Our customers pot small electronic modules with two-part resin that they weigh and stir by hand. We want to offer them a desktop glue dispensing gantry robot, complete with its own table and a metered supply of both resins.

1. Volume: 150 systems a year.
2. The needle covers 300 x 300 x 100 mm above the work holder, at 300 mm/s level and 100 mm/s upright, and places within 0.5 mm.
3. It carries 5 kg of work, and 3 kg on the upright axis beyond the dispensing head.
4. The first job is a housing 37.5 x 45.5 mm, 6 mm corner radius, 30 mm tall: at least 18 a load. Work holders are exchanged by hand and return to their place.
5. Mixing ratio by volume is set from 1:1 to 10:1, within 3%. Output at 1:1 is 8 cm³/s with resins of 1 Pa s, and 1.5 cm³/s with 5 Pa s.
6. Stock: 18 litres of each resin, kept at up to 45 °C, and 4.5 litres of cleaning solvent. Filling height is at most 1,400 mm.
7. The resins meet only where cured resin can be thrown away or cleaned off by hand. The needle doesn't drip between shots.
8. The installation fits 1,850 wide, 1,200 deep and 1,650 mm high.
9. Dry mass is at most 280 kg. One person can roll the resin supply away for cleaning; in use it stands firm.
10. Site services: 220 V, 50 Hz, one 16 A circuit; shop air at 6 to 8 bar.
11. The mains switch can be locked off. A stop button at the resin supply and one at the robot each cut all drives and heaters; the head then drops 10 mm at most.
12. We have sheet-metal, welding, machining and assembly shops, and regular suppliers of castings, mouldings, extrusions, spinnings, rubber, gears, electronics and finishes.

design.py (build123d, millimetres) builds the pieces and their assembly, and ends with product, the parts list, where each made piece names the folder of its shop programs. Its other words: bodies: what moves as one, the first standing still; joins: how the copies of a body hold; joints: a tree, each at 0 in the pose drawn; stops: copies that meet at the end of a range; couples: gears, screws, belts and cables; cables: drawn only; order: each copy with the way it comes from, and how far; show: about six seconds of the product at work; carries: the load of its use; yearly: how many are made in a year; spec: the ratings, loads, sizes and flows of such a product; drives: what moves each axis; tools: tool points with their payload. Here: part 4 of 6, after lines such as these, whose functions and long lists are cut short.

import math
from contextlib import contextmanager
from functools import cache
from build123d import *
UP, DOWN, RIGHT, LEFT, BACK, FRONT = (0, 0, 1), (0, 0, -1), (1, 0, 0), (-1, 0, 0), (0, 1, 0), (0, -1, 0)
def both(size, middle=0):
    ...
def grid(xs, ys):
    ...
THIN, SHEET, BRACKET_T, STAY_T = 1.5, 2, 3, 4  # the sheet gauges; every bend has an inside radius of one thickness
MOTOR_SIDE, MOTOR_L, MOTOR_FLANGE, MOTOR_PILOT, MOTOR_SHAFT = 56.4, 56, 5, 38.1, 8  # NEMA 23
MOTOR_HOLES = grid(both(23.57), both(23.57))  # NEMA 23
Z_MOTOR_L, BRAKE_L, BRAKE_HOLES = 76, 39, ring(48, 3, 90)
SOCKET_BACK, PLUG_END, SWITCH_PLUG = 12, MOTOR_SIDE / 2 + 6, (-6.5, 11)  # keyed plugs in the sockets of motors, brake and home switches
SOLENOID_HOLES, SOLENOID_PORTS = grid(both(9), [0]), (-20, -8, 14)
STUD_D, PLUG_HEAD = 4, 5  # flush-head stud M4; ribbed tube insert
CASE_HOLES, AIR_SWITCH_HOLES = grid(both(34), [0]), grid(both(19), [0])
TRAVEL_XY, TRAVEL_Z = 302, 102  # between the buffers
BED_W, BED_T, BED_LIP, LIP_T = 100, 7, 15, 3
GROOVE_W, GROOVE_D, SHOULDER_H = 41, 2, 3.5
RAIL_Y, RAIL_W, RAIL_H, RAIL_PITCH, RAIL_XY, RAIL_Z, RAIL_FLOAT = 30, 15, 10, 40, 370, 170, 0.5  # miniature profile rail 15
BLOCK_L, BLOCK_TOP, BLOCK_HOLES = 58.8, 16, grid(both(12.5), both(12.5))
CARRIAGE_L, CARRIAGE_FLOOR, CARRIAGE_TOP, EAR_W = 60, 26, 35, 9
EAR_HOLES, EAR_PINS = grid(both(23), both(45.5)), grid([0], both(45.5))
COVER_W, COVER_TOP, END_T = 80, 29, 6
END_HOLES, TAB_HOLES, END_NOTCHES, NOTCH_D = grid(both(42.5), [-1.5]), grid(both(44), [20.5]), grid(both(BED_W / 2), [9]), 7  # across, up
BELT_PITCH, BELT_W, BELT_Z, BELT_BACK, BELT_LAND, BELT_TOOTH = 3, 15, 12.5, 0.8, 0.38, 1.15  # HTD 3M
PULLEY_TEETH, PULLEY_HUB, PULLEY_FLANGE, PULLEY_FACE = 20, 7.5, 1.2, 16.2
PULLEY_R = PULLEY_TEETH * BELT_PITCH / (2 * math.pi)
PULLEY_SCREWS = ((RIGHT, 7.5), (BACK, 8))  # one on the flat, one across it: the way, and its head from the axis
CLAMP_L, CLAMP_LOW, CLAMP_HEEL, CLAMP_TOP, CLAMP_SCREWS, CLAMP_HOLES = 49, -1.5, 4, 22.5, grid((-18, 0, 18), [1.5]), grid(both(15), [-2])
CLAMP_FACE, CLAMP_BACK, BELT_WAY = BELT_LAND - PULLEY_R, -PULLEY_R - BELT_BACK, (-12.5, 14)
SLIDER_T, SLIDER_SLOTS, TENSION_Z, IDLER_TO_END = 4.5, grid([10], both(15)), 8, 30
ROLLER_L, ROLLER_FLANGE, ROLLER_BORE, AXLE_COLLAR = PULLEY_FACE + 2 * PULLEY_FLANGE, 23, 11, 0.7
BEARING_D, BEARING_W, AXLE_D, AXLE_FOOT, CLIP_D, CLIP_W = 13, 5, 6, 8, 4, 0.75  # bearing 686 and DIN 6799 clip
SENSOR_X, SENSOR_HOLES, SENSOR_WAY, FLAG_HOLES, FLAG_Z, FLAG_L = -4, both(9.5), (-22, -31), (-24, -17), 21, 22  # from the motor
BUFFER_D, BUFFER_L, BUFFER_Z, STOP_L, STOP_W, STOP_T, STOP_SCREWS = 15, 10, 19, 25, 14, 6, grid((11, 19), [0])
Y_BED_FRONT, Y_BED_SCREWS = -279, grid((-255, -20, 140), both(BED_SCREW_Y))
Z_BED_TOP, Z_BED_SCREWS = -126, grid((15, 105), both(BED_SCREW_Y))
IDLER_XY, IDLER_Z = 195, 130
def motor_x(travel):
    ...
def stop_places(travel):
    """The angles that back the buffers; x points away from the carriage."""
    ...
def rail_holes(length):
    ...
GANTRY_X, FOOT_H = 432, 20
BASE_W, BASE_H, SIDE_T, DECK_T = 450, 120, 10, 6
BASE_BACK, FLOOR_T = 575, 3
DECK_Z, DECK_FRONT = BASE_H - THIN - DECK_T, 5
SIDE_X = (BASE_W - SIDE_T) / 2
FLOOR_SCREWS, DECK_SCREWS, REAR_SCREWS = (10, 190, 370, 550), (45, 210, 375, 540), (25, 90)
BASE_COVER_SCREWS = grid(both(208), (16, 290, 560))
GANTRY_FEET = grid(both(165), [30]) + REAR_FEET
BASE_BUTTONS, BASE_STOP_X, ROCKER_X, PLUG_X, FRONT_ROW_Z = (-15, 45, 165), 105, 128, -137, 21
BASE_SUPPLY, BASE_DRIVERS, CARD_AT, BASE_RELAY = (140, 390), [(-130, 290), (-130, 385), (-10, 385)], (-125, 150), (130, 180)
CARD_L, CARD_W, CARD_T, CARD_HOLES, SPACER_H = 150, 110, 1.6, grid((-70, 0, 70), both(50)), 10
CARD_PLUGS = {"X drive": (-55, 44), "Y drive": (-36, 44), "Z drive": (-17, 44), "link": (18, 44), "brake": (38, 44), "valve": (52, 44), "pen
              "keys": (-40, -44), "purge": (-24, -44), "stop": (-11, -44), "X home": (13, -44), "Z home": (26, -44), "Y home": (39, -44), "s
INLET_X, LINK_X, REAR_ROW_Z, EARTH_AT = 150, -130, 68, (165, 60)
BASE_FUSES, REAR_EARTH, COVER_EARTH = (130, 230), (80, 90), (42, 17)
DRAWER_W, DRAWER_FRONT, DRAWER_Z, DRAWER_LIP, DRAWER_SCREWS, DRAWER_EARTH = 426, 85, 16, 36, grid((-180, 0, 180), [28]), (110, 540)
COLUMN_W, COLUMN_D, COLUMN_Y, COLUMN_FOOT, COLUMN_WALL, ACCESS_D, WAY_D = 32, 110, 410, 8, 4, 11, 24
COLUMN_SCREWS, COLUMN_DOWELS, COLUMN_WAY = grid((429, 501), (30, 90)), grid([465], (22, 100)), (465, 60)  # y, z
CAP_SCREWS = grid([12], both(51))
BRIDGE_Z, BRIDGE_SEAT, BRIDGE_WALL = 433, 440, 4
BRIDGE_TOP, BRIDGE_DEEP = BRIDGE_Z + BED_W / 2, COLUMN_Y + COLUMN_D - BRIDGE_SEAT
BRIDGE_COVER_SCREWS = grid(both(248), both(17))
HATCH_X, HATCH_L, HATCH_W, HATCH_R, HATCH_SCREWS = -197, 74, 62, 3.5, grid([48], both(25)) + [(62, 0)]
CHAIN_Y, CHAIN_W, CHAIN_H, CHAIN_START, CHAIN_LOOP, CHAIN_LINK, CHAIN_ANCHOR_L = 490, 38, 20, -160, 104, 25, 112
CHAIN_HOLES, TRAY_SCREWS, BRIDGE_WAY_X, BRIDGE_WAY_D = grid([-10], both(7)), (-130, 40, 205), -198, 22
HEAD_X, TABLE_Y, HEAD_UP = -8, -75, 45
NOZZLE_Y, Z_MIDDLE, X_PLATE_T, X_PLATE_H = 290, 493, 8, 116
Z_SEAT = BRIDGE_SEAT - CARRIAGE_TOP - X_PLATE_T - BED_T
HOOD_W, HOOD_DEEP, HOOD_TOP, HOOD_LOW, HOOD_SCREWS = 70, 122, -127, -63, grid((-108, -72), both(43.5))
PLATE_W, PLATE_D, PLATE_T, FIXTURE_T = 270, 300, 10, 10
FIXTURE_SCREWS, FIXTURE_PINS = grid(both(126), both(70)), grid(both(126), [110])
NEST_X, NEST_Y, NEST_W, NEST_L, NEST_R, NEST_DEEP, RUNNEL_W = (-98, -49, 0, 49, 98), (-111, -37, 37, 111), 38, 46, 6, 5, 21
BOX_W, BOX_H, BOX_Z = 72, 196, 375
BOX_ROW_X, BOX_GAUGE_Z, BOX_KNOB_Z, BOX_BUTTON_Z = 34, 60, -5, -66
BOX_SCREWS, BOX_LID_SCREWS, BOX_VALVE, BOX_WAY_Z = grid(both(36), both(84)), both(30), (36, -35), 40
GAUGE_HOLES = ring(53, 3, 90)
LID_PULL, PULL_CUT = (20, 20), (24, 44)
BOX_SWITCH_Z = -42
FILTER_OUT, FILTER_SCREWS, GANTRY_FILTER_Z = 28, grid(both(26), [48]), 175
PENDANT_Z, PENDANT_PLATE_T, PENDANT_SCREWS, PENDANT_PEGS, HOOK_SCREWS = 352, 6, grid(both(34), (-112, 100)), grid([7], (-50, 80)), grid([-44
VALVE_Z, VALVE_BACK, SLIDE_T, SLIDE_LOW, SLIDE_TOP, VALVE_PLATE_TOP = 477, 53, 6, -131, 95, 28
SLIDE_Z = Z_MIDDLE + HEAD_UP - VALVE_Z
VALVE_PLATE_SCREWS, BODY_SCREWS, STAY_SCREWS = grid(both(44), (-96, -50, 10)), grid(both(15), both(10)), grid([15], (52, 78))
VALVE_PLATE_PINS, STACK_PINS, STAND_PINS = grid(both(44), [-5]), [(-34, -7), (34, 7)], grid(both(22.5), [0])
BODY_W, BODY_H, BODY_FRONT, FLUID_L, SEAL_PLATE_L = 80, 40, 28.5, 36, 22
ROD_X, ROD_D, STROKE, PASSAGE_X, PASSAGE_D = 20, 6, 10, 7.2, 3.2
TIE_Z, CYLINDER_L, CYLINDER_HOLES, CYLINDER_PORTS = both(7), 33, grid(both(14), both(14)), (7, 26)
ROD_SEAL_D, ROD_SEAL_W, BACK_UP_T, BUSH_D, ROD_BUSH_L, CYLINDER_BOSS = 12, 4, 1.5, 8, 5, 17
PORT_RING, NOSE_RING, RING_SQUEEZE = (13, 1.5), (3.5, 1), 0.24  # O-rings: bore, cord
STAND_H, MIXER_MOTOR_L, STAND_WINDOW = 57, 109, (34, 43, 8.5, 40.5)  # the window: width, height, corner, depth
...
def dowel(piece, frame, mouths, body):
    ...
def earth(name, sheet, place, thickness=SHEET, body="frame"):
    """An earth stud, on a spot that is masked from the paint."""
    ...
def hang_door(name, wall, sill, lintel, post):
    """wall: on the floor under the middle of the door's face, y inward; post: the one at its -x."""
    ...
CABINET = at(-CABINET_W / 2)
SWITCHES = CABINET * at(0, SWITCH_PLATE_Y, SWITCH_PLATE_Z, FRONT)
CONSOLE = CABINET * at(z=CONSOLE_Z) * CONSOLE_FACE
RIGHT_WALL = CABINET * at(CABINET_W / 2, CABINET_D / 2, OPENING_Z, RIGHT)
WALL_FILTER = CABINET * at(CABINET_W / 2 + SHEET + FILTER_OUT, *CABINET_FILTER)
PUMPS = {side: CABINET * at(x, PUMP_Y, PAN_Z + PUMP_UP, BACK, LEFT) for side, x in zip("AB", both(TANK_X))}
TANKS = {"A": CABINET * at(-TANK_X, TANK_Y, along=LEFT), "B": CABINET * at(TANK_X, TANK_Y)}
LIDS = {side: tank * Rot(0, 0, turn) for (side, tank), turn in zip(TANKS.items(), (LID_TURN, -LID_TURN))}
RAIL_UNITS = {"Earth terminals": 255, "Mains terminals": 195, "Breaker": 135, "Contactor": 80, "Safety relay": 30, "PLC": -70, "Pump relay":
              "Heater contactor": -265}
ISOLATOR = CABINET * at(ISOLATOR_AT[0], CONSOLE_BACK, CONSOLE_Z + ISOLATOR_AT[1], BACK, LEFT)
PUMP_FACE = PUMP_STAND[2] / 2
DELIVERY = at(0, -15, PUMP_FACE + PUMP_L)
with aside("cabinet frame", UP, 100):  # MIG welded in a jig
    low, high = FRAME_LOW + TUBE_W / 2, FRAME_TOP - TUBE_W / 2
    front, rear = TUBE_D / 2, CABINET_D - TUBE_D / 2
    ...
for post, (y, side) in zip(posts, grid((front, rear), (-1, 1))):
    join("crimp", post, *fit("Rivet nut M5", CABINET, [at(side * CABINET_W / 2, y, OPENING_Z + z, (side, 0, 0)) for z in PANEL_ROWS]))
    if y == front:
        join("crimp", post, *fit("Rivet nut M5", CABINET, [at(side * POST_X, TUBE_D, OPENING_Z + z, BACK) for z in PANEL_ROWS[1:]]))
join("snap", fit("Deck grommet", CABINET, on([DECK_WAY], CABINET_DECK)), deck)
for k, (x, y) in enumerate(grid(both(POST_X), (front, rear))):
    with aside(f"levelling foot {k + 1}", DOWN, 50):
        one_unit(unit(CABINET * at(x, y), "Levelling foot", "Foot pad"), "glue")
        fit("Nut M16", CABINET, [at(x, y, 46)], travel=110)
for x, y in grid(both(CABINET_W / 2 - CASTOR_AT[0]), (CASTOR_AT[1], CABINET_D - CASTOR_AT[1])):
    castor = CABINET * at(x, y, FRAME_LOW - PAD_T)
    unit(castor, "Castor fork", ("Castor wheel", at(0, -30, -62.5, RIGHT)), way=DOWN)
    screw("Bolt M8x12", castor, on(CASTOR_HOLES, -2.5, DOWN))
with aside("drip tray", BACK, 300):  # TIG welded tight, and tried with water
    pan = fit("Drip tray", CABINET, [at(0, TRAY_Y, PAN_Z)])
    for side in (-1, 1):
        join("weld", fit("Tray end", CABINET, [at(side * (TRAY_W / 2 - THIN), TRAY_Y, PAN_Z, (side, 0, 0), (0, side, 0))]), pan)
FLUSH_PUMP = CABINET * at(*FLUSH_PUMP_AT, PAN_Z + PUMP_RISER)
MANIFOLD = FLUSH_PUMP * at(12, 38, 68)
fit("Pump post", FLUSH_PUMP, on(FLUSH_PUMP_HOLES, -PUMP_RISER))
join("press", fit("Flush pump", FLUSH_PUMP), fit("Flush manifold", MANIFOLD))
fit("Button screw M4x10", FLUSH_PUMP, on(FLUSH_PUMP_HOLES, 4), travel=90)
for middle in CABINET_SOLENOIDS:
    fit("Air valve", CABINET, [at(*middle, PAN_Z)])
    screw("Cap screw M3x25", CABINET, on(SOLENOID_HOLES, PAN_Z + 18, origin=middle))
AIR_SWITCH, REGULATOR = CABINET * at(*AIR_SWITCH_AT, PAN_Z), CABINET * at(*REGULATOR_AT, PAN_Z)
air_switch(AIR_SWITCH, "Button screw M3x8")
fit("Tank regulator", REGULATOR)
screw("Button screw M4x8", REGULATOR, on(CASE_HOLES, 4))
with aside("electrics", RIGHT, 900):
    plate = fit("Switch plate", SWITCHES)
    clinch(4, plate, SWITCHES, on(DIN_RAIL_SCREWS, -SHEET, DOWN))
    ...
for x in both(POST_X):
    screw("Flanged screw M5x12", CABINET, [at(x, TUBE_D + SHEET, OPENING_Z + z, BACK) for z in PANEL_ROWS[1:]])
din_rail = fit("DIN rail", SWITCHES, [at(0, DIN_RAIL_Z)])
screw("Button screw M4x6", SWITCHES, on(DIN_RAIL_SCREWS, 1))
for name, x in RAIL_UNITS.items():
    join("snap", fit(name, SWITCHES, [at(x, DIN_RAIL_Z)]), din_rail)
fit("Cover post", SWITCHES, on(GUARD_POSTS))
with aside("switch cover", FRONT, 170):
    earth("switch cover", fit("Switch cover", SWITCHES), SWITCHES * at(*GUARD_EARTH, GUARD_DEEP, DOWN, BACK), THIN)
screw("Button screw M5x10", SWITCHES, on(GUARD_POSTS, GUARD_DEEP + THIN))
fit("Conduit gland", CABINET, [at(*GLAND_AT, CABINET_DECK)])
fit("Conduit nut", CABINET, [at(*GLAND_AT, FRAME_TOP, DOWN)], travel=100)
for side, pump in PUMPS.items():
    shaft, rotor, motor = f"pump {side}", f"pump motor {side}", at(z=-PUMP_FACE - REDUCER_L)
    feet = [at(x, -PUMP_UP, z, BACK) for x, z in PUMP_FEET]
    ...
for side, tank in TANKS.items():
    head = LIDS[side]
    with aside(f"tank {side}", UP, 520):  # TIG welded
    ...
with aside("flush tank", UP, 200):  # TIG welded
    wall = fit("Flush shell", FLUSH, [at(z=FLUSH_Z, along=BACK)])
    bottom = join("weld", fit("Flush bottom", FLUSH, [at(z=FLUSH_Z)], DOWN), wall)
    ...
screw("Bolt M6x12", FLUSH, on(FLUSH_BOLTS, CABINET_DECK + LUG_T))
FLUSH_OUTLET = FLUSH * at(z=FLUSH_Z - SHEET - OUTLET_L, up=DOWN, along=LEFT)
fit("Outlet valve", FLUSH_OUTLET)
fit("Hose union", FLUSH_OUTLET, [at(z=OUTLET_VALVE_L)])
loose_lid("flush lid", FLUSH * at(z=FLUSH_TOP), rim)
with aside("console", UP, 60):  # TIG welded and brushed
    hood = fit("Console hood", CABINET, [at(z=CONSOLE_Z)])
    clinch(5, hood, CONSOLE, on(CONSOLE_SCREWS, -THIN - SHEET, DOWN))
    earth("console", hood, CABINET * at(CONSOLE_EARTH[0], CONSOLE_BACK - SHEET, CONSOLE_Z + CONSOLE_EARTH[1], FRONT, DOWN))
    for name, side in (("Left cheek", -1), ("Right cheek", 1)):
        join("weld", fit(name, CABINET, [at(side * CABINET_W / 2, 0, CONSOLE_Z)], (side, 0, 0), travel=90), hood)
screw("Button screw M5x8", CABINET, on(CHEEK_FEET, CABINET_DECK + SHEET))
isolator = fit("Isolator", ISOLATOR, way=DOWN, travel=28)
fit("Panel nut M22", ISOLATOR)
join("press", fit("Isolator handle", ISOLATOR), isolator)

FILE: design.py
with aside("console panel", toward(CONSOLE), 100):
    panel = fit("Console panel", CONSOLE)
    join("snap", one_unit(unit(CONSOLE * at(*SCREEN_AT), "Touchscreen", ("Screen glass", at(z=4))), "glue"), panel)
    join("snap", one_unit(unit(CONSOLE * at(*THERMOSTAT_AT), "Thermostat", ("Thermostat window", at(0, 7, 7.2)), travel=90), "glue"), panel)
    start, selector, stop, alarm = [CONSOLE * at(BUTTON_X, y) for y in BUTTON_ROWS]
    panel_device(start, "Panel nut M22", "Start button", ("Start cap", at(z=9)))
    panel_device(selector, "Panel nut M22", "Selector", ("Selector grip", Location((0, 0, 9), (0, 0, 40))))
    panel_device(stop, "Panel nut M22", "Console stop", ("Console stop head", at(z=9)))
    panel_device(alarm, "Panel nut M22", "Alarm lamp")
screw("Button screw M5x6", CONSOLE, on(CONSOLE_SCREWS))

LEFT_WALL = CABINET * at(-CABINET_W / 2, CABINET_D / 2, OPENING_Z, LEFT, FRONT)
with aside("left wall", LEFT, 40):
    earth("left wall", fit("Left panel", LEFT_WALL), CABINET * at(-CABINET_W / 2, SIDE_EARTH_Y, PANEL_EARTH_Z, RIGHT, UP))
with aside("right wall", RIGHT, 40):
    panel = fit("Right panel", RIGHT_WALL)
    clinch(4, panel, RIGHT_WALL, on(FILTER_SCREWS, 0, DOWN, FILTER_ON_PANEL) + on(JUNCTION_SCREWS, 0, DOWN, JUNCTION_ON_PANEL))
    earth("right wall", panel, CABINET * at(CABINET_W / 2, SIDE_EARTH_Y, PANEL_EARTH_Z, LEFT, UP))
    join("snap", panel, *fit("Wall grommet", RIGHT_WALL, on([AIR_WAY], SHEET) + on([JUNCTION_WAY], SHEET, origin=JUNCTION_ON_PANEL)))
    fit("Cord gland", RIGHT_WALL, on(GLANDS_ON_PANEL, SHEET))
    fit("Gland nut", RIGHT_WALL, on(GLANDS_ON_PANEL, 0, DOWN))
for frame in (LEFT_WALL, RIGHT_WALL):
    screw("Flanged screw M5x12", frame, on(grid(both(SIDE_SCREW_X), PANEL_ROWS), SHEET))
air_filter(WALL_FILTER)
for way in (FRONT, BACK):
    fit("Air fitting", WALL_FILTER, [at(0, 20 * way[1], 0, way)], travel=20)
JUNCTION = RIGHT_WALL * at(*JUNCTION_ON_PANEL, SHEET)
junction = fit("Junction box", JUNCTION)
screw("Button screw M4x8", JUNCTION, on(JUNCTION_SCREWS, 3))
join("clamp", fit("Junction lid", JUNCTION, [at(z=38)]), junction)  # its own catches, which a screwdriver frees
hang_door("door", CABINET, front_sill, lintels[0], posts[0])
hang_door("rear door", CABINET * at(0, CABINET_D, along=LEFT), sills[-1], lintels[1], posts[3])

# The table.
BENCH = at(BENCH_X, BENCH_Y)
with aside("table", RIGHT, 300):  # MIG welded
    legs = [fit("Table leg", BENCH, [at(-LEG_X, -LEG_Y)])]
    for rail, spot, corner in (("Table end rail", at(0, -LEG_Y, LEG_H), (LEG_X, -LEG_Y)), ("Table side rail", at(LEG_X, 0, LEG_H, along=BACK), (LEG_X, LEG_Y)),
                               ("Table end rail", at(0, LEG_Y, LEG_H), (-LEG_X, LEG_Y)), ("Table side rail", at(-LEG_X, 0, LEG_H, along=BACK), None)):
        rail = fit(rail, BENCH, [spot])
        legs.append(fit("Table leg", BENCH, [at(*corner)], DOWN) if corner else legs[0])
        join("weld", rail, *legs[-2:])
    for side, ends in ((1, legs[1:3]), (-1, legs[3:5])):
        join("weld", fit("Table stretcher", BENCH, [at(side * LEG_X, 0, STRETCHER_Z, along=BACK)], (side, 0, 0), travel=80), *ends)
    for leg, place in zip(legs, places["Table leg"]):
        join("press", fit("Leg plug", place, [at(z=PLUG_HEAD, up=DOWN)]), leg)
    board = fit("Table top", BENCH, [at(z=LEG_H, up=DOWN)], UP)
    for row in (BENCH_FIXINGS[:4], BENCH_FIXINGS[4:]):
        fit("Wood screw 4.8x13", BENCH, on(row, LEG_H - TUBE_WALL, DOWN), travel=60)
    mat = join("glue", fit("Table mat", BENCH, [at(z=BENCH_H - MAT_T)]), board)

# The gantry.
GANTRY = at(GANTRY_X, 0, BENCH_H + FOOT_H)
FLOOR = GANTRY * at(z=FLOOR_T)
DRAWER = GANTRY * at(z=DRAWER_Z)
REAR = GANTRY * at(0, BASE_BACK, 0, FRONT)
Y_AXIS = GANTRY * at(0, NOZZLE_Y, BASE_H + BED_T, along=BACK)
X_AXIS = GANTRY * at(0, BRIDGE_SEAT, BRIDGE_Z, FRONT, LEFT)
Z_AXIS = GANTRY * at(HEAD_X, Z_SEAT, Z_MIDDLE, FRONT, DOWN)
VALVE = GANTRY * at(HEAD_X, NOZZLE_Y, VALVE_Z)
AIR_BOX = GANTRY * at(-BASE_W / 2 - COLUMN_W, COLUMN_MIDDLE, BOX_Z, LEFT, FRONT)
COLUMN_FILTER = GANTRY * at(-BASE_W / 2 - COLUMN_W - FILTER_OUT, COLUMN_MIDDLE, GANTRY_FILTER_Z, along=LEFT)
PENDANT = GANTRY * at(BASE_W / 2 + COLUMN_W, COLUMN_MIDDLE, PENDANT_Z, RIGHT)


def hinge(name, on_body, frame, x=0):
    joints.append({"name": name, "type": "hinge", "on": on_body, "moves": name, "at": point(frame, x, 0, 0), "axis": toward(frame)})


def belt_axis(name, bed, frame, fixed, moving, travel, idler, pose, sense, speed):
    """Fits guides, stops, home switch, drive and carriage to a bed. pose: the carriage's x; sense: +1 if the joint counts along x."""
    rail, guide, length = ("Z rail", "Z guide block", RAIL_Z) if name == "Z" else ("Rail", "Guide block", RAIL_XY)
    rotor, roller, motor, carriage = f"{name} motor", f"{name} idler", motor_x(travel), frame * at(pose)
    for y in both(RAIL_Y):
        runner = unit(frame * at(0, y), rail, (guide, at(pose), moving), body=fixed)[1]
        covered = [x for x in rail_holes(length) if abs(x - pose) < BLOCK_L / 2 + 3]
        screw("Cap screw M3x12", frame, on([(x, y) for x in rail_holes(length) if x not in covered], RAIL_H - 4.5), fixed)
        fit("Cap screw M3x12", frame, on(grid(covered, [y]), RAIL_H - 4.5), body=fixed, aside={runner: toward(frame, (80, 0, 0))})
    buffers = []
    for stop in stop_places(travel):
        with aside(f"{name} stop {len(buffers) + 1}", toward(frame), 40):
            fit("Stop angle", frame * stop, body=fixed)
            buffers.append(fit("Buffer", frame * stop, [at(z=BUFFER_Z, up=LEFT)], body=fixed))
        screw("Cap screw M4x12", frame * stop, on(STOP_SCREWS, STOP_T), fixed)
    join("press", fit("Sensor bush", frame, on([SENSOR_WAY], origin=(motor, 0)), body=fixed), bed)
    fit("Home switch", frame, [at(motor + SENSOR_X, -RAIL_Y)], body=fixed)
    screw("Button screw M3x8", frame, on(grid(SENSOR_HOLES, [-RAIL_Y]), 3, origin=(motor + SENSOR_X, 0)), fixed)

    phase = Rot(0, 0, (pose - motor - BELT_PITCH / 2) % BELT_PITCH / BELT_PITCH * 360 / PULLEY_TEETH - 90)  # grooves meet the belt's teeth
    flange, hub = frame * at(motor, 0, -BED_T), frame * at(motor, 0, BELT_Z - PULLEY_FACE / 2 - PULLEY_FLANGE - PULLEY_HUB) * phase
    with aside(f"{name} drive", toward(frame, DOWN), 120):
        case, shaft = ("Z motor", "Z rotor") if name == "Z" else ("Stepper motor", "Stepper rotor")
        by = unit(flange, case, (shaft, phase, rotor), body=fixed)
        pulley = fit("Pulley", hub, body=rotor)
        for way, radius in PULLEY_SCREWS:
            fit("Set screw M4x4", hub, [radial(way, radius, PULLEY_HUB / 2)], body=rotor, travel=10)
        if name == "Z":
            tail = flange * at(z=-Z_MOTOR_L, up=DOWN)
            unit(tail, "Brake", ("Brake disc", tail.inverse() * flange * phase * at(z=-Z_MOTOR_L, up=DOWN), rotor), body=fixed)  # the shaft's flat turns the disc
            screw("Cap screw M3x45", tail, on(BRAKE_HOLES, BRAKE_L), fixed)
    screw("Cap screw M4x10", flange, on(MOTOR_HOLES, -MOTOR_FLANGE, DOWN), fixed)

    slider = frame * at(idler, 0, -GROOVE_D)
    axle = slider * at(z=SLIDER_T)
    with aside(f"{name} tensioner", toward(frame), 40):
        foot = fit("Idler slider", slider, body=fixed)
        pin = join("press", fit("Idler axle", axle, body=fixed), foot)
        with aside(f"{name} roller", toward(frame), 30):
            wheel = fit("Idler roller", axle, [at(z=AXLE_COLLAR) * phase], body=roller)
            for z, way in ((0, DOWN), (ROLLER_L - 5, UP)):
                outer, inner = unit(axle * at(z=AXLE_COLLAR + z), "Idler bearing outer", ("Idler bearing inner", Location(), fixed), way=way, body=roller, travel=10)
                join("press", outer, wheel)
        join("press", inner, pin)  # a push fit, kept by its balls and the clip
        join("snap", fit("E-clip", axle, [at(z=CLIP_Z)], LEFT, fixed, 10), pin)
    fit("Washer M4", slider, on(SLIDER_SLOTS, SLIDER_T), body=fixed)
    screw("Cap screw M4x10", slider, on(SLIDER_SLOTS, SLIDER_T + 0.8), fixed)

    with aside(f"{name} belt", toward(frame), 40):
        clamp = fit("Belt clamp", carriage, body=moving)
        belt = fit(f"{name} belt", frame, [at(motor, 0, BELT_Z)], body=fixed)
        cap = carriage * at(0, CLAMP_BACK, 0, FRONT)
        fit("Clamp plate", cap, body=moving)
        screw("Button screw M3x8", cap, on(CLAMP_SCREWS, SHEET), moving)
    with aside(f"{name} saddle", toward(frame), 40):
        saddle = fit("Carriage", carriage, body=moving)
        dowel(saddle, carriage, on(EAR_PINS, CARRIAGE_TOP), moving)
        fit("Home flag", carriage, [at(-CARRIAGE_L / 2, 0, FLAG_Z)], LEFT, moving)
        screw("Button screw M3x6", carriage, [at(-CARRIAGE_L / 2 - THIN, y, FLAG_Z, LEFT) for y in FLAG_HOLES], moving)
    screw("Cap screw M3x10", carriage, [spot for y in both(RAIL_Y) for spot in on(BLOCK_HOLES, BLOCK_TOP + 6.5, origin=(0, y))], moving)
    screw("Sunk screw M3x12", carriage, on(CLAMP_HOLES, CARRIAGE_FLOOR), moving)

    ends = [sense * (x - pose) for x in both(travel / 2)]
    joints.append({"name": name, "type": "slide", "on": fixed, "moves": moving, "at": point(carriage, 0, RAIL_Y, RAIL_H), "axis": toward(frame, (sense, 0, 0)), "range": sorted(ends)})
    stops.extend({"joint": name, "at": end, "between": [saddle, buffer]} for end, buffer in zip(ends, buffers))
    hinge(rotor, fixed, frame, motor)
    hinge(roller, fixed, frame, idler)
    couples.append({"follows": rotor, "drive": name, "ratio": sense * 360 / (PULLEY_TEETH * BELT_PITCH), "between": [pulley, clamp], "belt": belt})
    couples.append({"follows": roller, "drive": rotor, "between": [wheel, pulley], "belt": belt})
    # Rated at half the holding torque. Z: 99 N against 80 N of head and payload, 9 N for 1 m/s2 and 5 N of drag. X: 63 N against 46 N at 2.5 m/s2.
    peak = (1900 if name == "Z" else 1200) / PULLEY_R
    drives.append({"joint": name, "by": by, "rated": round(peak / 2), "peak": math.floor(peak), "speed": speed, "brake": name == "Z"})


def close_bed(name, frame, body, start, end):
    """End plates, tension screw and cover of the Y or Z bed."""
    ends = frame * at(start, 0, 0, LEFT, FRONT), frame * at(end, 0, 0, RIGHT)
    for piece, face in zip(("End plate", "Tension plate"), ends):
        fit(piece, face, body=body)
        screw("Button screw M4x12", face, on(END_HOLES, END_T), body)
    screw("Cap screw M4x20", ends[1], [at(0, TENSION_Z, END_T)], body)
    with aside(f"{name} cover", toward(frame), 40):
        cover = fit(f"{name} cover", frame, body=body)
        for face in ends:
            clinch(3, cover, face, on(TAB_HOLES, -THIN, DOWN), body)
    for face in ends:
        screw("Button screw M3x10", face, on(TAB_HOLES, END_T), body)


def on_flank(side, out, points):
    return [at(side * (BASE_W / 2 + out), y, z, (side, 0, 0)) for y, z in points]


def erect_column(name, side, wall):
    join("press", wall, *fit("Dowel 5x14", GANTRY, on_flank(side, -SIDE_T, COLUMN_DOWELS)))
    fit(name, GANTRY, [at(side * (BASE_W + COLUMN_W) / 2, COLUMN_MIDDLE)], (side, 0, 0))
    fit("Cap screw M6x12", GANTRY, on_flank(side, COLUMN_WALL, COLUMN_SCREWS), travel=50)


def build_valve(body):
    low, top = both(BODY_H / 2)
    nose, gland = VALVE * at(z=low), low + NOSE_PILOT + SEAL_W
    block_copy = fit("Mix body", VALVE, body=body)
    join("press", fit("Spindle bush", VALVE, [at(z=gland)], body=body), block_copy)
    join("press", fit("Spindle seal", VALVE, [at(z=gland, up=DOWN)], body=body), block_copy)
    with aside("spindle", UP, 90):
        spindle = fit("Mixer spindle", VALVE, [at(z=top, along=FRONT)], body="mixer")
        inner = unit(VALVE * at(z=top - BEARING_W), "Spindle bearing outer", ("Spindle bearing inner", Location(), "mixer"), body=body)[1]
    join("press", inner, spindle)
    with aside("nose", DOWN, 50):
        nose_copy = fit("Mixer nose", nose, body=body)
        join("press", fit("Spindle seal", nose, [at(z=SEAL_W - NOSE_L - CONE_L, up=DOWN)], body=body), nose_copy)
        fit("Nose O-ring", nose, on(grid(both(PASSAGE_X), [0]), NOSE_RING[1] * (RING_SQUEEZE - 1) / 2), body=body, travel=10)
    screw("Cap screw M3x12", nose, on(NOSE_SCREWS, 4 - NOSE_T, DOWN), body)
    dowel(block_copy, VALVE, on(STAND_PINS, top), body)
    fit("Motor stand", VALVE, [at(z=top)], body=body)
    coupling = VALVE * at(z=top + 24, along=FRONT)
    fit("Beam coupling", coupling, body="mixer")
    by = unit(VALVE * at(0, 0, top + STAND_H, DOWN, FRONT), "Mixer motor", ("Mixer rotor", Location(), "mixer"), way=DOWN, body=body)
    fit("Cap screw M4x70", VALVE, on(MOTOR_HOLES, top + STAND_H + MOTOR_FLANGE), body=body, travel=180)
    fit("Set screw M4x4", coupling, [at(flat + 4, 0, z, RIGHT) for flat, z in BEAM_SCREWS], body="mixer")
    window = VALVE * at(0, -BODY_FRONT, top + STAND_H / 2, FRONT)
    fit("Coupling guard", window, body=body)
    screw("Button screw M3x6", window, on(GUARD_SCREWS, SHEET), body)
    hinge("mixer", body, VALVE)
    drives.append({"joint": "mixer", "by": by, "rated": 0.4, "peak": 0.8, "speed": 18000})

    face = VALVE * at(0, -BODY_FRONT, 0, FRONT)
    with aside("fluid body", FRONT, 40):
        fluid = fit("Fluid body", face, body=body)
        join("press", fluid, *fit("Rod seal", face, on(grid(both(ROD_X), [0]), BACK_UP_T), DOWN, body, 10))
        fit("Back-up ring", face, on(grid(both(ROD_X), [0])), DOWN, body, 10)
        join("press", fluid, *fit("Rod seal", face, on(grid(both(ROD_X), [0]), FLUID_L, DOWN), UP, body, 10))
        fit("Port O-ring", face, on(grid(both(ROD_X), [0]), PORT_RING[1] * (1 - RING_SQUEEZE) / 2), DOWN, body, 10)
        for mouths in (on(STACK_PINS, 0, DOWN), on(STACK_PINS, FLUID_L)):
            dowel(fluid, face, mouths, body)
    with aside("seal plate", FRONT, 40):
        plate = fit("Seal plate", face, [at(z=FLUID_L)], body=body)
        join("press", plate, *fit("Rod bush", face, on(grid(both(ROD_X), [0]), FLUID_L + SEAL_PLATE_L - STROKE - 6 - ROD_BUSH_L), body=body))
    screw("Cap screw M5x60", face, on(grid([0], TIE_Z), FLUID_L + SEAL_PLATE_L - 6), body)
    for letter, side in zip("AB", (-1, 1)):
        spool, seat = f"rod {letter}", face * at(side * ROD_X, 0, FLUID_L + SEAL_PLATE_L)
        with aside(f"cylinder {letter}", FRONT, 70):
            by = unit(seat, "Air cylinder", ("Piston", Location(), spool), body=body)
            fit("Valve rod", seat, [at(z=-5, up=DOWN)], body=spool)
            fit("Cylinder fitting", seat, [at(0, 19.75, z, BACK) for z in CYLINDER_PORTS], body=body)
        screw("Cap screw M4x35", seat, on(CYLINDER_HOLES, CYLINDER_L - 5), body)
        fit("Hose elbow", face, [at(side * BODY_W / 2, 0, FLUID_L / 2, (side, 0, 0), (0, 0, -side))], body=body)
        one_unit(unit(VALVE * at(side * BODY_W / 2, 0, 0, (side, 0, 0), (0, side, 0)), "Purge valve", "Purge knob", body=body))
        joints.append({"name": spool, "type": "slide", "on": body, "moves": spool, "at": point(seat, 0, 0, 0), "axis": BACK, "range": [0, STROKE]})
        stops.extend({"joint": spool, "at": end, "between": by[::-1]} for end in (0, STROKE))
        drives.append({"joint": spool, "by": by, "rated": 190, "peak": 240, "speed": 100})  # 25 mm bore at 5 bar
    back = VALVE * at(0, VALVE_BACK, 0, BACK, LEFT)
    fit("Valve plate", back, body=body)
    screw("Sunk screw M5x16", back, on(BODY_SCREWS, SLIDE_T), body)

with aside("gantry", UP, 60):
    floor = fit("Base floor", GANTRY)
    clinch(6, floor, FLOOR, on(GANTRY_FEET))
    earth("base floor", floor, FLOOR * at(*EARTH_AT, along=LEFT))
    feet = fit("Gantry foot", GANTRY, on(GANTRY_FEET), DOWN)
    fit("Base side", GANTRY, [at(x - SIDE_T / 2, up=RIGHT) for x in both(SIDE_X)], UP)
    screw("Button screw M4x10", GANTRY, on(grid(both(SIDE_X), FLOOR_SCREWS), 0, DOWN))
    join("press", fit("Base bush", GANTRY, [at(SIDE_T - BASE_W / 2, *COLUMN_WAY, RIGHT)]), "Base side-1")
    fit("Base deck", GANTRY, [at(z=DECK_Z)])
    screw("Sunk screw M4x12", GANTRY, on(grid(both(SIDE_X), DECK_SCREWS), DECK_Z + DECK_T))
    with aside("base cover", FRONT, 650):
        cover = fit("Base cover", GANTRY)
        earth("base cover", cover, GANTRY * at(*COVER_EARTH, BASE_H - THIN, DOWN, BACK), THIN)
        for x in BASE_BUTTONS:
            panel_device(GANTRY * BASE_SLOPE * at(x), "Panel nut M16", "Steel button", ("Steel button cap", at(z=2)))
        panel_device(GANTRY * BASE_SLOPE * at(BASE_STOP_X), "Panel nut M16", "Gantry stop", ("Gantry stop head", at(z=2)))
        join("snap", unit(GANTRY * BASE_FRONT * at(ROCKER_X), "Mains switch", ("Rocker", at(z=2)))[0], cover)
        socket = fit("Pendant socket", GANTRY * BASE_FRONT * at(PLUG_X))
        screw("Button screw M3x6", GANTRY * BASE_FRONT, on(grid(both(12.5, PLUG_X), [0]), 1))
        fit("Nut M3", GANTRY * BASE_FRONT, [at(x, 0, -THIN, DOWN, BACK) for x in both(12.5, PLUG_X)])
    screw("Button screw M4x6", GANTRY, on(BASE_COVER_SCREWS, BASE_H))

    with aside("Y axis", UP, 70):
        belt_axis("Y", fit("Y bed", Y_AXIS), Y_AXIS, "frame", "table", TRAVEL_XY, IDLER_XY, TABLE_Y, 1, 300)
    screw("Sunk screw M4x12", Y_AXIS, on(Y_BED_SCREWS, -GROOVE_D))
    close_bed("Y", Y_AXIS, "frame", Y_BED_FRONT, IDLER_XY + IDLER_TO_END)
    WORK = GANTRY * at(0, NOZZLE_Y + TABLE_Y, BASE_H + BED_T + CARRIAGE_TOP)
    plate = fit("Work plate", WORK, body="table")
    screw("Cap screw M4x20", WORK, on([(y, x) for x, y in EAR_HOLES], PLATE_T - 5), "table")
    join("press", plate, *fit("Dowel 6x14", WORK, on(FIXTURE_PINS), body="table"))  # flush below, 4 proud
    fit("Fixture", WORK, [at(z=PLATE_T)], body="table")
    screw("Hand screw M5x12", WORK, on(FIXTURE_SCREWS, PLATE_T + FIXTURE_T - NEST_DEEP), "table")

    erect_column("Left column", -1, "Base side-1")
    join("press", fit("Column liner", GANTRY, [at(-BASE_W / 2 - COLUMN_WALL, COLUMN_MIDDLE, BRIDGE_Z, RIGHT)]), "Left column-1")
    with aside("X axis", RIGHT, 40):
        bridge = fit("Bridge", X_AXIS)
        for side in (-1, 1):
            join("press", bridge, *fit("Dowel 5x14", GANTRY, on_flank(side, -SIDE_T, COLUMN_TOP_DOWELS)))
        join("press", fit("Bridge bush", GANTRY, [at(BRIDGE_WAY_X, CHAIN_Y - 3, BRIDGE_TOP)]), bridge)
        belt_axis("X", bridge, X_AXIS, "frame", "X carriage", TRAVEL_XY, IDLER_XY, -HEAD_X, -1, 300)
        hatch = X_AXIS * at(HATCH_X, 0, -BRIDGE_DEEP, DOWN)
        fit("Motor hatch", hatch)
        screw("Button screw M3x6", hatch, on(HATCH_SCREWS, THIN))
    fit("Cap screw M5x16", GANTRY, on_flank(-1, COLUMN_WALL, COLUMN_TOP_SCREWS), travel=50)
    erect_column("Right column", 1, "Base side-2")
    fit("Cap screw M5x16", GANTRY, on_flank(1, COLUMN_WALL, COLUMN_TOP_SCREWS), travel=50)
    for side in (-1, 1):
        crown = GANTRY * at(side * (BASE_W + COLUMN_W) / 2, COLUMN_MIDDLE, BRIDGE_TOP, along=(side, 0, 0))
        fit("Column cap", crown)
        screw("Button screw M3x8", crown, on(CAP_SCREWS, THIN))
    fit("Cap screw M4x20", X_AXIS, [at(BASE_W / 2 + COLUMN_WALL, 0, TENSION_Z, RIGHT)], travel=55)
    bridge_face = GANTRY * at(0, COLUMN_Y, BRIDGE_Z, FRONT)
    fit("Bridge cover", bridge_face)
    screw("Button screw M3x6", bridge_face, on(BRIDGE_COVER_SCREWS, SHEET))

    saddle = GANTRY * at(HEAD_X, BRIDGE_SEAT - CARRIAGE_TOP, BRIDGE_Z, FRONT)
    fit("X plate", saddle, body="X carriage")
    screw("Cap screw M4x10", saddle, on(EAR_HOLES, X_PLATE_T - 4.5), "X carriage")
    with aside("Z axis", FRONT, 140):
        belt_axis("Z", fit("Z bed", Z_AXIS, body="X carriage"), Z_AXIS, "X carriage", "head", TRAVEL_Z, IDLER_Z, -HEAD_UP, -1, 100)
        with aside("motor hood", BACK, 130):
            hood = fit("Motor hood", Z_AXIS, [at(z=-BED_T)], body="X carriage")
            clinch(3, hood, Z_AXIS, [at(HOOD_TOP + THIN, y, z - BED_T, RIGHT) for y, z in HOOD_CHAIN_HOLES], "X carriage")
            join("press", hood, fit("Stud M5", Z_AXIS * at(z=-BED_T) * HOOD_POST, [at(z=-THIN)], DOWN, "X carriage", 15))
        screw("Button screw M3x8", Z_AXIS, on(HOOD_SCREWS, -BED_T - THIN, DOWN), "X carriage")
    screw("Sunk screw M4x12", Z_AXIS, on(Z_BED_SCREWS, -GROOVE_D), "X carriage")
    close_bed("Z", Z_AXIS, "X carriage", Z_BED_TOP, IDLER_Z + IDLER_TO_END)
    slide = VALVE * at(0, VALVE_BACK + 2 * SLIDE_T, 0, FRONT)
    dowel(fit("Z slide", slide, body="head"), slide, on(VALVE_PLATE_PINS, SLIDE_T), "head")
    screw("Button screw M4x12", slide, on([(y, SLIDE_Z + x) for x, y in EAR_HOLES], SLIDE_T), "head")
    fit("Hose stay", VALVE, way=FRONT, body="head")
    screw("Button screw M4x10", slide, on(STAY_SCREWS, SLIDE_T + STAY_T), "head")
    CUFF = VALVE * at(*CUFF_AT, STAY_TOP + CLIP_AXIS)
    SLEEVE_GUIDE = GANTRY * at(HEAD_X + CUFF_AT[0], GUIDE_Y, Z_MIDDLE - HOOD_TOP + GUIDE_H + CLIP_AXIS)
    fit("Guide post", SLEEVE_GUIDE, [at(z=-CLIP_AXIS - GUIDE_H)], body="X carriage")
    for name, axis, body in (("Conduit clip", CUFF, "head"), ("Conduit guide", SLEEVE_GUIDE, "X carriage")):
        fit(name, axis, [at(z=-CLIP_AXIS)], body=body)
        fit("Button screw M5x10", axis, [at(z=4 - CLIP_AXIS)], body=body, travel=50)
    with aside("valve", FRONT, 150):
        build_valve("head")
    screw("Cap screw M4x12", slide, on(VALVE_PLATE_SCREWS, 2 * SLIDE_T), "head")
    TIP = VALVE * at(z=-BODY_H / 2 - NOSE_L, along=FRONT)
    with aside("mixing tube", DOWN, 30):
        element = unit(TIP, "Mixing tube", ("Mixing element", Location(), "mixer"), body="head")[1]
        fit("Mixer nut", TIP, way=DOWN, body="head", travel=130)
        fit("Needle", TIP, way=DOWN, body="head")
    join("snap", element, "Mixer spindle-1")

    fit("Chain tray", GANTRY, [at(0, CHAIN_Y, BRIDGE_TOP)], BACK, travel=80)
    screw("Button screw M3x6", GANTRY, on(grid(TRAY_SCREWS, [CHAIN_Y - 23.5]), BRIDGE_TOP + THIN))
    unit(GANTRY * at(CHAIN_START, CHAIN_Y, BRIDGE_TOP + THIN), "Chain anchor", ("Drag chain", at(CHAIN_LOOP - CHAIN_START), "X carriage"), travel=20)
    for name, x, z, body in (("Button screw M3x8", CHAIN_START, 0, "frame"), ("Button screw M3x6", CHAIN_END, CHAIN_RISE, "X carriage")):
        screw(name, GANTRY, on(CHAIN_HOLES, BRIDGE_TOP + THIN + z + 2.5, origin=(x, CHAIN_Y)), body)

    box_face = AIR_BOX * BOX_FRONT
    with aside("air box", LEFT, 40):
        box = fit("Air box", AIR_BOX)
        clinch(3, box, box_face, on(GAUGE_HOLES, -THIN, DOWN, (0, BOX_GAUGE_Z)))
        for side in (-1, 1):
            clinch(3, box, AIR_BOX, [at(x, side * (BOX_H / 2 - THIN), BOX_W - 11, (0, -side, 0)) for x in BOX_LID_SCREWS])
    join("press", fit("Box bush", AIR_BOX, [at(0, BOX_WAY_Z, THIN)]), "Left column-1")
    screw("Button screw M4x8", AIR_BOX, on(BOX_SCREWS, THIN))
    DISPENSE_VALVE = AIR_BOX * at(-BOX_VALVE[0], BOX_VALVE[1], THIN)
    fit("Solenoid valve", DISPENSE_VALVE, travel=80)
    screw("Cap screw M3x25", DISPENSE_VALVE, on(SOLENOID_HOLES, 18))
    fit("Panel regulator", box_face, [at(0, BOX_KNOB_Z)], DOWN, travel=33)
    fit("Regulator nut", box_face, [at(0, BOX_KNOB_Z)])
    one_unit(unit(box_face * at(0, BOX_GAUGE_Z), "Panel gauge", ("Panel dial", Location((0, 0, 2), (0, 0, -90)))))
    screw("Button screw M3x6", box_face, on(GAUGE_HOLES, 2, origin=(0, BOX_GAUGE_Z)))
    panel_device(box_face * at(0, BOX_BUTTON_Z), "Panel nut M16", "Purge button", ("Purge button cap", at(z=5)))
    BOX_SWITCH = AIR_BOX * at(0, BOX_SWITCH_Z, THIN, along=BACK)
    air_switch(BOX_SWITCH, "Button screw M3x10")
    for spot in (BOX_GROMMET, at(0, -BOX_H / 2, BOX_ROW_X, FRONT)):
        join("snap", fit("Box grommet", AIR_BOX, [spot], travel=15), box)
    lid = fit("Air box lid", AIR_BOX, [at(z=BOX_W)])
    join("snap", fit("Lid pull", AIR_BOX, on([LID_PULL], BOX_W)), lid)
    for side in (-1, 1):
        screw("Button screw M3x6", AIR_BOX, [at(x, side * (BOX_H / 2 + THIN), BOX_W - 11, (0, side, 0)) for x in BOX_LID_SCREWS])
    air_filter(COLUMN_FILTER)
    for way in (FRONT, BACK):
        fit("Air fitting", COLUMN_FILTER, [at(0, 20 * way[1], 0, way)], travel=20)

    with aside("electrics drawer", BACK, 520):  # the leads from axes, columns and cover are plugged in while it stands out
        drawer = fit("Base drawer", GANTRY)
        clinch(4, drawer, DRAWER, on(CASE_HOLES, -SHEET, DOWN, BASE_RELAY) + on(CASE_HOLES, -SHEET, DOWN, BASE_FUSES))
        clinch(4, drawer, REAR, on(DRAWER_SCREWS, 2 * SHEET))
        clinch(3, drawer, DRAWER, on(CARD_HOLES, -SHEET, DOWN, CARD_AT))
        earth("drawer", drawer, DRAWER * at(*DRAWER_EARTH, along=FRONT))
        power_supply("Power supply", DRAWER * at(*BASE_SUPPLY, along=FRONT))
        for middle in BASE_DRIVERS:
            driver("Stepper driver", drawer, DRAWER, middle)
        for name, middle in (("Stop relay", BASE_RELAY), ("Fuse block", BASE_FUSES)):
            fit(name, DRAWER, on([middle]))
            screw("Button screw M4x8", DRAWER, on(CASE_HOLES, 4, origin=middle))
        fit("Card spacer", DRAWER, on(CARD_HOLES, origin=CARD_AT))
        fit("Motion card", DRAWER, on([CARD_AT], SPACER_H))
        screw("Button screw M3x6", DRAWER, on(CARD_HOLES, SPACER_H + CARD_T, origin=CARD_AT))
        with aside("base rear", BACK, 50):
            panel = fit("Base rear", REAR)
            clinch(3, panel, REAR, on(grid(both(20, INLET_X), [REAR_ROW_Z]), SHEET))
            earth("base rear", panel, REAR * at(*REAR_EARTH, SHEET))
            outside = REAR * at(0, REAR_ROW_Z, 0, DOWN)
            fan(outside)
            INLET = outside * at(INLET_X, along=LEFT)
            inlet = fit("Mains inlet", INLET)
            screw("Button screw M3x8", outside, on(grid(both(20, INLET_X), [0]), 3))
            panel_device(outside * at(LINK_X), "Panel nut M16", "Link socket", sheet=SHEET)
        screw("Button screw M4x8", REAR, on(DRAWER_SCREWS, 0, DOWN))
    screw("Button screw M4x10", REAR, on(grid(both(SIDE_X), REAR_SCREWS), 0, DOWN))

    fit("Pendant plate", PENDANT)
    screw("Sunk screw M4x12", PENDANT, on(PENDANT_SCREWS, PENDANT_PLATE_T))
    fit("Lead hook", PENDANT, [at(HOOK_SCREWS[0][0], 0, PENDANT_PLATE_T)])
    screw("Button screw M4x16", PENDANT, on(HOOK_SCREWS, PENDANT_PLATE_T + BRACKET_T))
    pegs = fit("Keyhole stud", PENDANT, on(PENDANT_PEGS, PENDANT_PLATE_T))
    join("rests", steer(lay("Pendant", PENDANT * at(z=PENDANT_PLATE_T)), (0, 0, 10), (30, 0, 0)), *pegs)
    join("press", fit("Pendant plug", GANTRY * BASE_FRONT * at(PLUG_X)), socket)  # plugged in
join("press", fit("Cord connector", INLET), inlet)  # plugged in
for foot in feet:
    join("rests", foot, mat)

for k, (side, pump) in enumerate(PUMPS.items(), 1):
    hinge(f"pump {side}", "frame", pump)
    hinge(f"pump motor {side}", "frame", pump)
    couples.append({"follows": f"pump motor {side}", "drive": f"pump {side}", "ratio": 5, "between": [f"Sun gear-{k}", f"Planet carrier-{k}"], "unit": True})
    # 0.6 N m at 500 rpm and 1.2 N m holding, through 5:1 at 90%; 3 cc a turn gives 5 cc a second
    drives.append({"joint": f"pump {side}", "by": [f"Stepper motor-{k}", f"Stepper rotor-{k}"], "rated": 2.7, "peak": 5.4, "speed": 600})


CONDUIT, ORANGE, LEAD, SIGNAL, EARTH, AIR, RESIN = "#b9babb plastic", "#e0812c plastic", "black rubber", "grey plastic", "#8fb31d plastic", "#dcdcda plastic", "#8f9092 plastic"
cables = []


def via(frame, *corners, body="frame"):
    return [(body, Vector(point(frame, *corner))) for corner in corners]


def cable(diameter, finish, *stretches, radius=None):
    """Runs straight from corner to corner, and bends round each."""
    corners = [corner for stretch in stretches for corner in stretch]
    legs = [b - a for (_, a), (_, b) in zip(corners, corners[1:])]
    room = [leg.length * (0.96 if k in (0, len(legs) - 1) else 0.49) for k, leg in enumerate(legs)]
    through = [(*corners[0], legs[0])]
    for k, (body, corner) in enumerate(corners[1:-1]):
        back = min((radius or 4 * diameter) * math.tan(math.radians(legs[k].get_angle(legs[k + 1])) / 2) + 0.5, *room[k:k + 2])
        through += [(body, corner - legs[k].normalized() * back, legs[k]), (body, corner + legs[k + 1].normalized() * back, legs[k + 1])]
    through.append((*corners[-1], legs[-1]))
    cables.append({"d": diameter, "finish": finish,
                   "through": [[body, [round(v, 2) for v in spot], [round(v, 4) for v in way.normalized()]] for body, spot, way in through]})


def above(name, x=0, y=82, z=20):
    """From an upper terminal of a device on the DIN rail."""
    half = {"Breaker": 41, "Heater contactor": 41, "Contactor": 38, "Pump relay": 38, "Safety relay": 48, "PLC": 45}.get(name, 30)
    return via(SWITCHES * at(RAIL_UNITS[name] + x, DIN_RAIL_Z, z), (0, math.copysign(half, y), 0), (0, y, 0))


def below(name, x=0, z=42):
    return above(name, x, -75, z)


def supply_tap(k, y, z=45):
    return via(SWITCHES * at(*CABINET_SUPPLIES[k]), (99, y, 16), (99, y, z))


def driver_tap(k, x):
    return via(SWITCHES * at(*CABINET_DRIVERS[k]), (x, -37.5, 12))


def into_driver(k, x, z):
    return via(SWITCHES * at(*CABINET_DRIVERS[k]), (x, 20, z), (x, -62, z), (x, -62, 12)) + driver_tap(k, x)


def over_plate(name, x):
    """From an upper terminal through an oblong grommet to the wet side."""
    return above(name, x, ENTRY_Z - DIN_RAIL_Z) + via(SWITCHES, (RAIL_UNITS[name] + x, ENTRY_Z, -45))


def low_entry(k, front, x=0, back=45):
    """Through one of the lower grommets to the wet side."""
    return via(SWITCHES * at(LOW_ENTRY_XS[k] + x, LOW_ENTRY_Z), (0, 0, front), (0, 0, -back))


def through_deck(x, y, low, lid, port):
    """Up through the deck and down on to a fitting in a tank's lid."""
    return via(CABINET * at(*DECK_WAY), (x, y, low), (x, y, LID_Z + 58)) + via(lid * at(*port, LID_Z), (0, 0, 58), (0, 0, 20))


def into_bundle(x, y, low):
    return via(CABINET * at(*GLAND_AT), (x, y, low), (x, y, CABINET_DECK + 10))


def out_of_wall(k, x):
    y, z = WALL_GLANDS[k]
    return via(CABINET, (x, 230, z + 20 * k), (x, TANK_Y + 40, z + 20 * k), (x - 35, y, z), (CABINET_W / 2 + 60, y, z))


def to_earth(name, run, body="frame"):
    """The last straight run into an earth tag."""
    return via(earths[name], (run, 0, 2.5), (18, 0, 2.5), body=body)


# The cabinet's mains.
cable(9, LEAD, via(JUNCTION, (110, -20, 20), (10, -20, 20)))
ISOLATOR_LEADS = [via(ISOLATOR, (x, -145, -172 + 1.5 * x), (x, -88, -172 + 1.5 * x), (x, -88, -30), (x, -24, -30)) for x in both(12)]
cable(7, LEAD, via(JUNCTION, (0, -8, 22), (0, 25, 22), (0, 25, -112)), low_entry(4, 88, back=57)[::-1], via(SWITCHES, (LOW_ENTRY_XS[4], 255, 88)), ISOLATOR_LEADS[0], radius=22)
cable(7, LEAD, above("Breaker", 0, 130, 52), ISOLATOR_LEADS[1], radius=22)
cable(7, LEAD, above("Breaker", -9, 70, 11), above("Mains terminals", -12, 70, 11)[::-1])
cable(5, LEAD, above("Mains terminals", 18, 60), via(SWITCHES, (262, 185, 50)), supply_tap(1, 45, 50)[::-1])
cable(5, LEAD, above("Mains terminals", 9, 60), via(SWITCHES, (204, 185, 64), (204, 45, 64)), supply_tap(0, 45, 64)[::-1])
cable(5, LEAD, above("Mains terminals", -20, 115), above("Heater contactor", 4, 115)[::-1])
cable(5, LEAD, above("Heater contactor", -4, 125, 36), via(SWITCHES, (-290, 320, 20)), via(CONSOLE * at(*THERMOSTAT_AT), (14, 0, -105), (14, 0, -70)))
for k, x in enumerate(both(TANK_X)):  # heaters, each with its sensor's pair
    cable(5, LEAD, via(CONSOLE * at(*THERMOSTAT_AT), (12 * k - 14, 0, -70), (12 * k - 14, 0, -105)),
          via(CABINET, (12 * k - 315, 125, 885), (12 * k - 315, 118, 830)), via(SWITCHES * at(8 * k - 135, ENTRY_Z), (0, 45, 30), (0, 0, 30), (0, 0, -100)),
          via(CABINET * at(x, 0, BAND_Z + BAND_H / 2), (0, 250, 120), (0, 250, 0), (0, TANK_Y - TANK_D / 2 - 2.5, 0)))
cable(7, LEAD, over_plate("Mains terminals", -4), out_of_wall(1, 400), via(at(z=BENCH_H + 4), (125, 690, 0), (200, 765, 0), (500, 770, 0)), via(INLET, (0, 5, 150), (0, 5, 48)))

# Its earth wires, one to each housing part and tank; those of doors and cover are long enough to stand them aside.
cable(3, EARTH, above("Mains terminals", 22, -48, 12), above("Earth terminals", -14, -48, 12)[::-1])
cable(3, EARTH, above("Earth terminals", 21, 50, 10), to_earth("switch plate", 50))
cable(3, EARTH, above("Earth terminals", 14, -50, 16), via(SWITCHES, (300, 70, 60)), to_earth("switch cover", 60))
cable(3, EARTH, below("Earth terminals", 23, 12)[:1], low_entry(3, 12, 2), to_earth("frame", 70))
cable(3, EARTH, below("Earth terminals", 19, 12)[:1], low_entry(3, 12, -2), via(CABINET, (60, 200, 200), (40, 80, 200)), to_earth("door", 60, "door"))
cable(3, EARTH, above("Earth terminals", -14, 185), to_earth("console", 50))
for name, x in (("left wall", -8), ("right wall", 14)):
    cable(3, EARTH, over_plate("Earth terminals", x), to_earth(name, 70))
cable(3, EARTH, over_plate("Earth terminals", 19), via(CABINET, (372, 215, 765), (392, 670, 765), (330, 700, 230), (-60, 715, 230)), to_earth("rear door", 60, "rear door"))
cable(3, EARTH, over_plate("Earth terminals", -20), via(CABINET * at(*DECK_WAY), (0, 0, 770), (0, 0, CABINET_DECK + 30)), to_earth("flush tank", 45))
for k, side in enumerate(TANKS):
    cable(3, EARTH, over_plate("Earth terminals", 6 * k), via(CABINET * at(*DECK_WAY), (18 * k - 9, -1, 770), (18 * k - 9, -1, CABINET_DECK + 30)), to_earth(f"tank {side}", 45))

# The cabinet's 24 V rails, stop circuit and signals.
cable(4, SIGNAL, over_plate("PLC", 57), via(AIR_SWITCH, (0, 63, 130), (0, 0, 80), (0, 0, 35)))
cable(5, LEAD, supply_tap(1, -20, 64), via(SWITCHES, (96, -20, 50)), below("Contactor", 16, 50)[:1])
cable(5, LEAD, above("Contactor", 10, -58), above("Signal terminals", 13, -58)[::-1])
for name, x, y in (("PLC", 44, 70), ("Pump relay", 0, 76)):  # the switched 24 V, from its fuse
    cable(3, LEAD, above("Signal terminals", y - 60, y, 26), above(name, x, y, 45)[::-1])
for name, x, y in (("Pump relay", -56, 58), ("Heater contactor", -50, 68)):  # their coils
    cable(3, SIGNAL, above("PLC", x, y, 32), above(name, 4, y, 32)[::-1])
cable(4, LEAD, supply_tap(0, -20), via(SWITCHES, (-245, 40, 45), (-245, 180, 45)), above("Signal terminals", -26, 55)[::-1])
cable(4, LEAD, above("Signal terminals", 30, 62), above("PLC", -60, 62)[::-1])
cable(3, SIGNAL, above("PLC", 60, 64), above("Safety relay", -7, 64)[::-1])
cable(3, SIGNAL, above("Safety relay", 7, 64), above("Contactor", 0, 64)[::-1])
for k in range(3):
    cable(5, LEAD, below("Contactor", 10 * k - 16, 52), into_driver(k, 10, 52))
    cable(4, SIGNAL, below("PLC", 10 * k - 50, 45), into_driver(k, -30, 45))
for k, pump in zip((0, 2), PUMPS.values()):
    socket_z = SOCKET_BACK - PUMP_FACE - REDUCER_L - MOTOR_L
    cable(6, LEAD, driver_tap(k, 35), low_entry(k, 20), via(pump, (100, 0, socket_z), (PLUG_END, 0, socket_z)), radius=18)
    cable(4, SIGNAL, over_plate("PLC", 4 * k - 40), via(CABINET, (60 * k - 60, 200, 400)), via(pump * DELIVERY * at(z=TEE_L / 2 + 1), (100 * k - 100, 120, 0), (0, 100, 0), (0, 70, 0)))
cable(7, LEAD, driver_tap(1, 35), low_entry(1, 22)[:1], into_bundle(0, -8, SWITCH_PLATE_Z + LOW_ENTRY_Z), radius=21)
cable(5, SIGNAL, above("PLC", 0, 100, 50), via(CABINET, (120, 100, 795), (120, 110, 875)), via(CONSOLE * at(*SCREEN_AT), (0, 0, -85), (0, 0, -34)))
for k, (row, name, x) in enumerate(zip(BUTTON_ROWS + BUTTON_ROWS[:1], ("PLC", "PLC", "Safety relay", "PLC", "Safety relay"), (20, 28, 0, 36, 7))):
    cable(4, SIGNAL, above(name, x, 122 + 4 * k, 40), via(SWITCHES, (290 + 6 * k, DIN_RAIL_Z + 122 + 4 * k, 40), (290 + 6 * k, 292, 40)),
          via(CONSOLE, (BUTTON_X - 50, row, -32), (BUTTON_X - 10.5, row, -32)))
for k, head in enumerate(LIDS.values()):
    cable(4, SIGNAL, over_plate("PLC", 8 * k - 20), through_deck(10 * k - 5, -6, 777, head, LID_FLOAT))
for k, middle in enumerate(CABINET_SOLENOIDS):
    cable(4, SIGNAL, over_plate("PLC", 8 * k + 30), via(CABINET * at(*middle, PAN_Z), (0, 193 - middle[1], 260), (0, 55, 140), (0, 55, 22)))
cable(4, LEAD, over_plate("Pump relay", -4), via(FLUSH_PUMP * at(z=28), (0, -260, 0), (0, -60, 0)))
cable(3, LEAD, above("Signal terminals", 0, CABINET_FAN[1] - DIN_RAIL_Z, 10), via(SWITCHES * at(*CABINET_FAN), (30, 0, 10)))
LINK = REAR * at(LINK_X, REAR_ROW_Z, 0, DOWN)
cable(6, LEAD, over_plate("PLC", 50), out_of_wall(0, 392), via(at(z=BENCH_H + 3.5), (130, 650, 0), (220, 715, 0)), via(LINK, (0, 0, 120), (0, 0, 30)))

# Its resin, solvent and air. Shop air at 6 to 8 bar plugs into the free fitting of each filter, and both are set to 5 bar. The purge takes the full 5 bar;
# the tanks get 1.5 through their own regulator, and vent when their valves are off. Solvent, then air, go through both purge valves.
# 5 cc a second of each part, at 1 Pa s, take 13 bar: hose 4, valve 2.5, mixing tube 1, needle 5.5. Resin of 5 Pa s is run at 1 cc a second.
for side, head, pump, middle in zip((-1, 1), LIDS.values(), PUMPS.values(), CABINET_SOLENOIDS):
    cable(9, RESIN, via(pump * DELIVERY * at(z=TEE_L), (0, 0, 55), (0, 0, 103), (side * 130, 0, 103)), into_bundle(side * 6, 0, 520), radius=45)
    cable(6, AIR, via(CABINET * at(*middle, PAN_Z), (0, SOLENOID_PORTS[2], 30), (0, SOLENOID_PORTS[2], 200)), through_deck(side * 5, 5, 500, head, LID_AIR))
cable(6, AIR, via(FLUSH_OUTLET * at(z=OUTLET_VALVE_L), (0, 0, 30), (0, 0, 120)), via(MANIFOLD, (-24, 0, 120), (-24, 0, 0)))
cable(6, AIR, via(CABINET * at(*CABINET_SOLENOIDS[2], PAN_Z), (0, SOLENOID_PORTS[2], 30), (0, SOLENOID_PORTS[2], 170), (-220, SOLENOID_PORTS[2], 170)), via(MANIFOLD, (60, 0, 10), (9, 0, 10)))
for side in (-1, 1):
    cable(4, LEAD, via(MANIFOLD, (0, 7 * side, 20), (0, 7 * side, 70)), into_bundle(3 * side, 8, 450))
AIR_INLETS = [CABINET * at(x, y + SOLENOID_PORTS[1], PAN_Z + 25) for x, y in CABINET_SOLENOIDS]
cable(6, LEAD, via(WALL_FILTER, (0, 40, 0), (0, 90, 0), (-80, 90, 0)), via(AIR_INLETS[2], (38, 0, 0), (5, 0, 0)))
cable(6, AIR, via(AIR_INLETS[2], (-5, 0, 0), (-25, 0, 0)), via(AIR_SWITCH, (0, 15, 12)))
cable(6, AIR, via(AIR_SWITCH, (-14, 0, 25)), via(REGULATOR, (26, 0, 25)))
cable(6, AIR, via(REGULATOR, (0, 16, 25)), via(AIR_INLETS[0], (REGULATOR_AT[0] - CABINET_SOLENOIDS[0][0], 0, 0), (-5, 0, 0)))
cable(6, AIR, via(AIR_INLETS[0], (5, 0, 0), (25, 0, 0)), via(AIR_INLETS[1], (25, 0, 0), (5, 0, 0)))

# The grey sleeve to the head, and what comes out of it. It is slit, and goes round its five lines last; they are not drawn inside it
# It slides through the guide on the X carriage: with the head right down it bends at R 119, and stays 17 above the Z unit.
cable(SLEEVE_D, CONDUIT, via(CABINET * at(*GLAND_AT), (0, 0, CABINET_DECK + 12), (0, 0, 982)), via(Location(), (-60, 310, 982), (50, 490, 965), (198, 690, 983), (364, 700, 1076)),
      via(SLEEVE_GUIDE, (-10, 195, -137), (0, 95, 0), (0, -20, 0), body="X carriage"), via(CUFF, (0, 20, 0), (0, -10, 0), body="head"), radius=115)

for side in (-1, 1):
    cable(9, RESIN, via(CUFF, (side * 5, -9, 3), (side * 5, -98, 3), body="head"),
          via(VALVE * at(side * (BODY_W / 2 + ELBOW_OUT), -BODY_FRONT - FLUID_L / 2, ELBOW_UP), (0, 0, 19), (0, 0, 0), body="head"), radius=45)
    cable(4, LEAD, via(CUFF, (side * 7, -9, -5), (side * 7, -45, -5), body="head"), via(VALVE, (side * 44, -30, 125), (side * 54, 0, 60), (side * 54, 0, 22), body="head"), radius=20)
cable(7, LEAD, via(CUFF, (0, -9, -4), (0, -33, -4), body="head"),
      via(VALVE * at(z=BODY_H / 2 + STAND_H + MIXER_MOTOR_L - SOCKET_BACK), (0, CUFF_AT[1] - 33, 0), (0, -PLUG_END, 0), body="head"), radius=21)


def upward(middle, x, y, foot, height):
    """From a terminal on the drawer. Leads that leave the drawer have a service loop of 500, not drawn"""
    return via(GANTRY * at(*middle), (x, y, DRAWER_Z + foot), (x, y, height))


def card(plug, height, x=0):
    return upward(CARD_AT, CARD_PLUGS[plug][0] + x, CARD_PLUGS[plug][1], SPACER_H + CARD_T, height)


def base_supply(x, height):
    return upward(BASE_SUPPLY, x, -99, 16, height)


def base_relay(x, y, height):
    return upward(BASE_RELAY, x, y, 40, height)


def base_fuse(x, y, height):
    return upward(BASE_FUSES, x, y, 24, height)


def base_driver(axis, x, height):
    return upward(BASE_DRIVERS["YXZ".index(axis)], x, -31, 20, height)
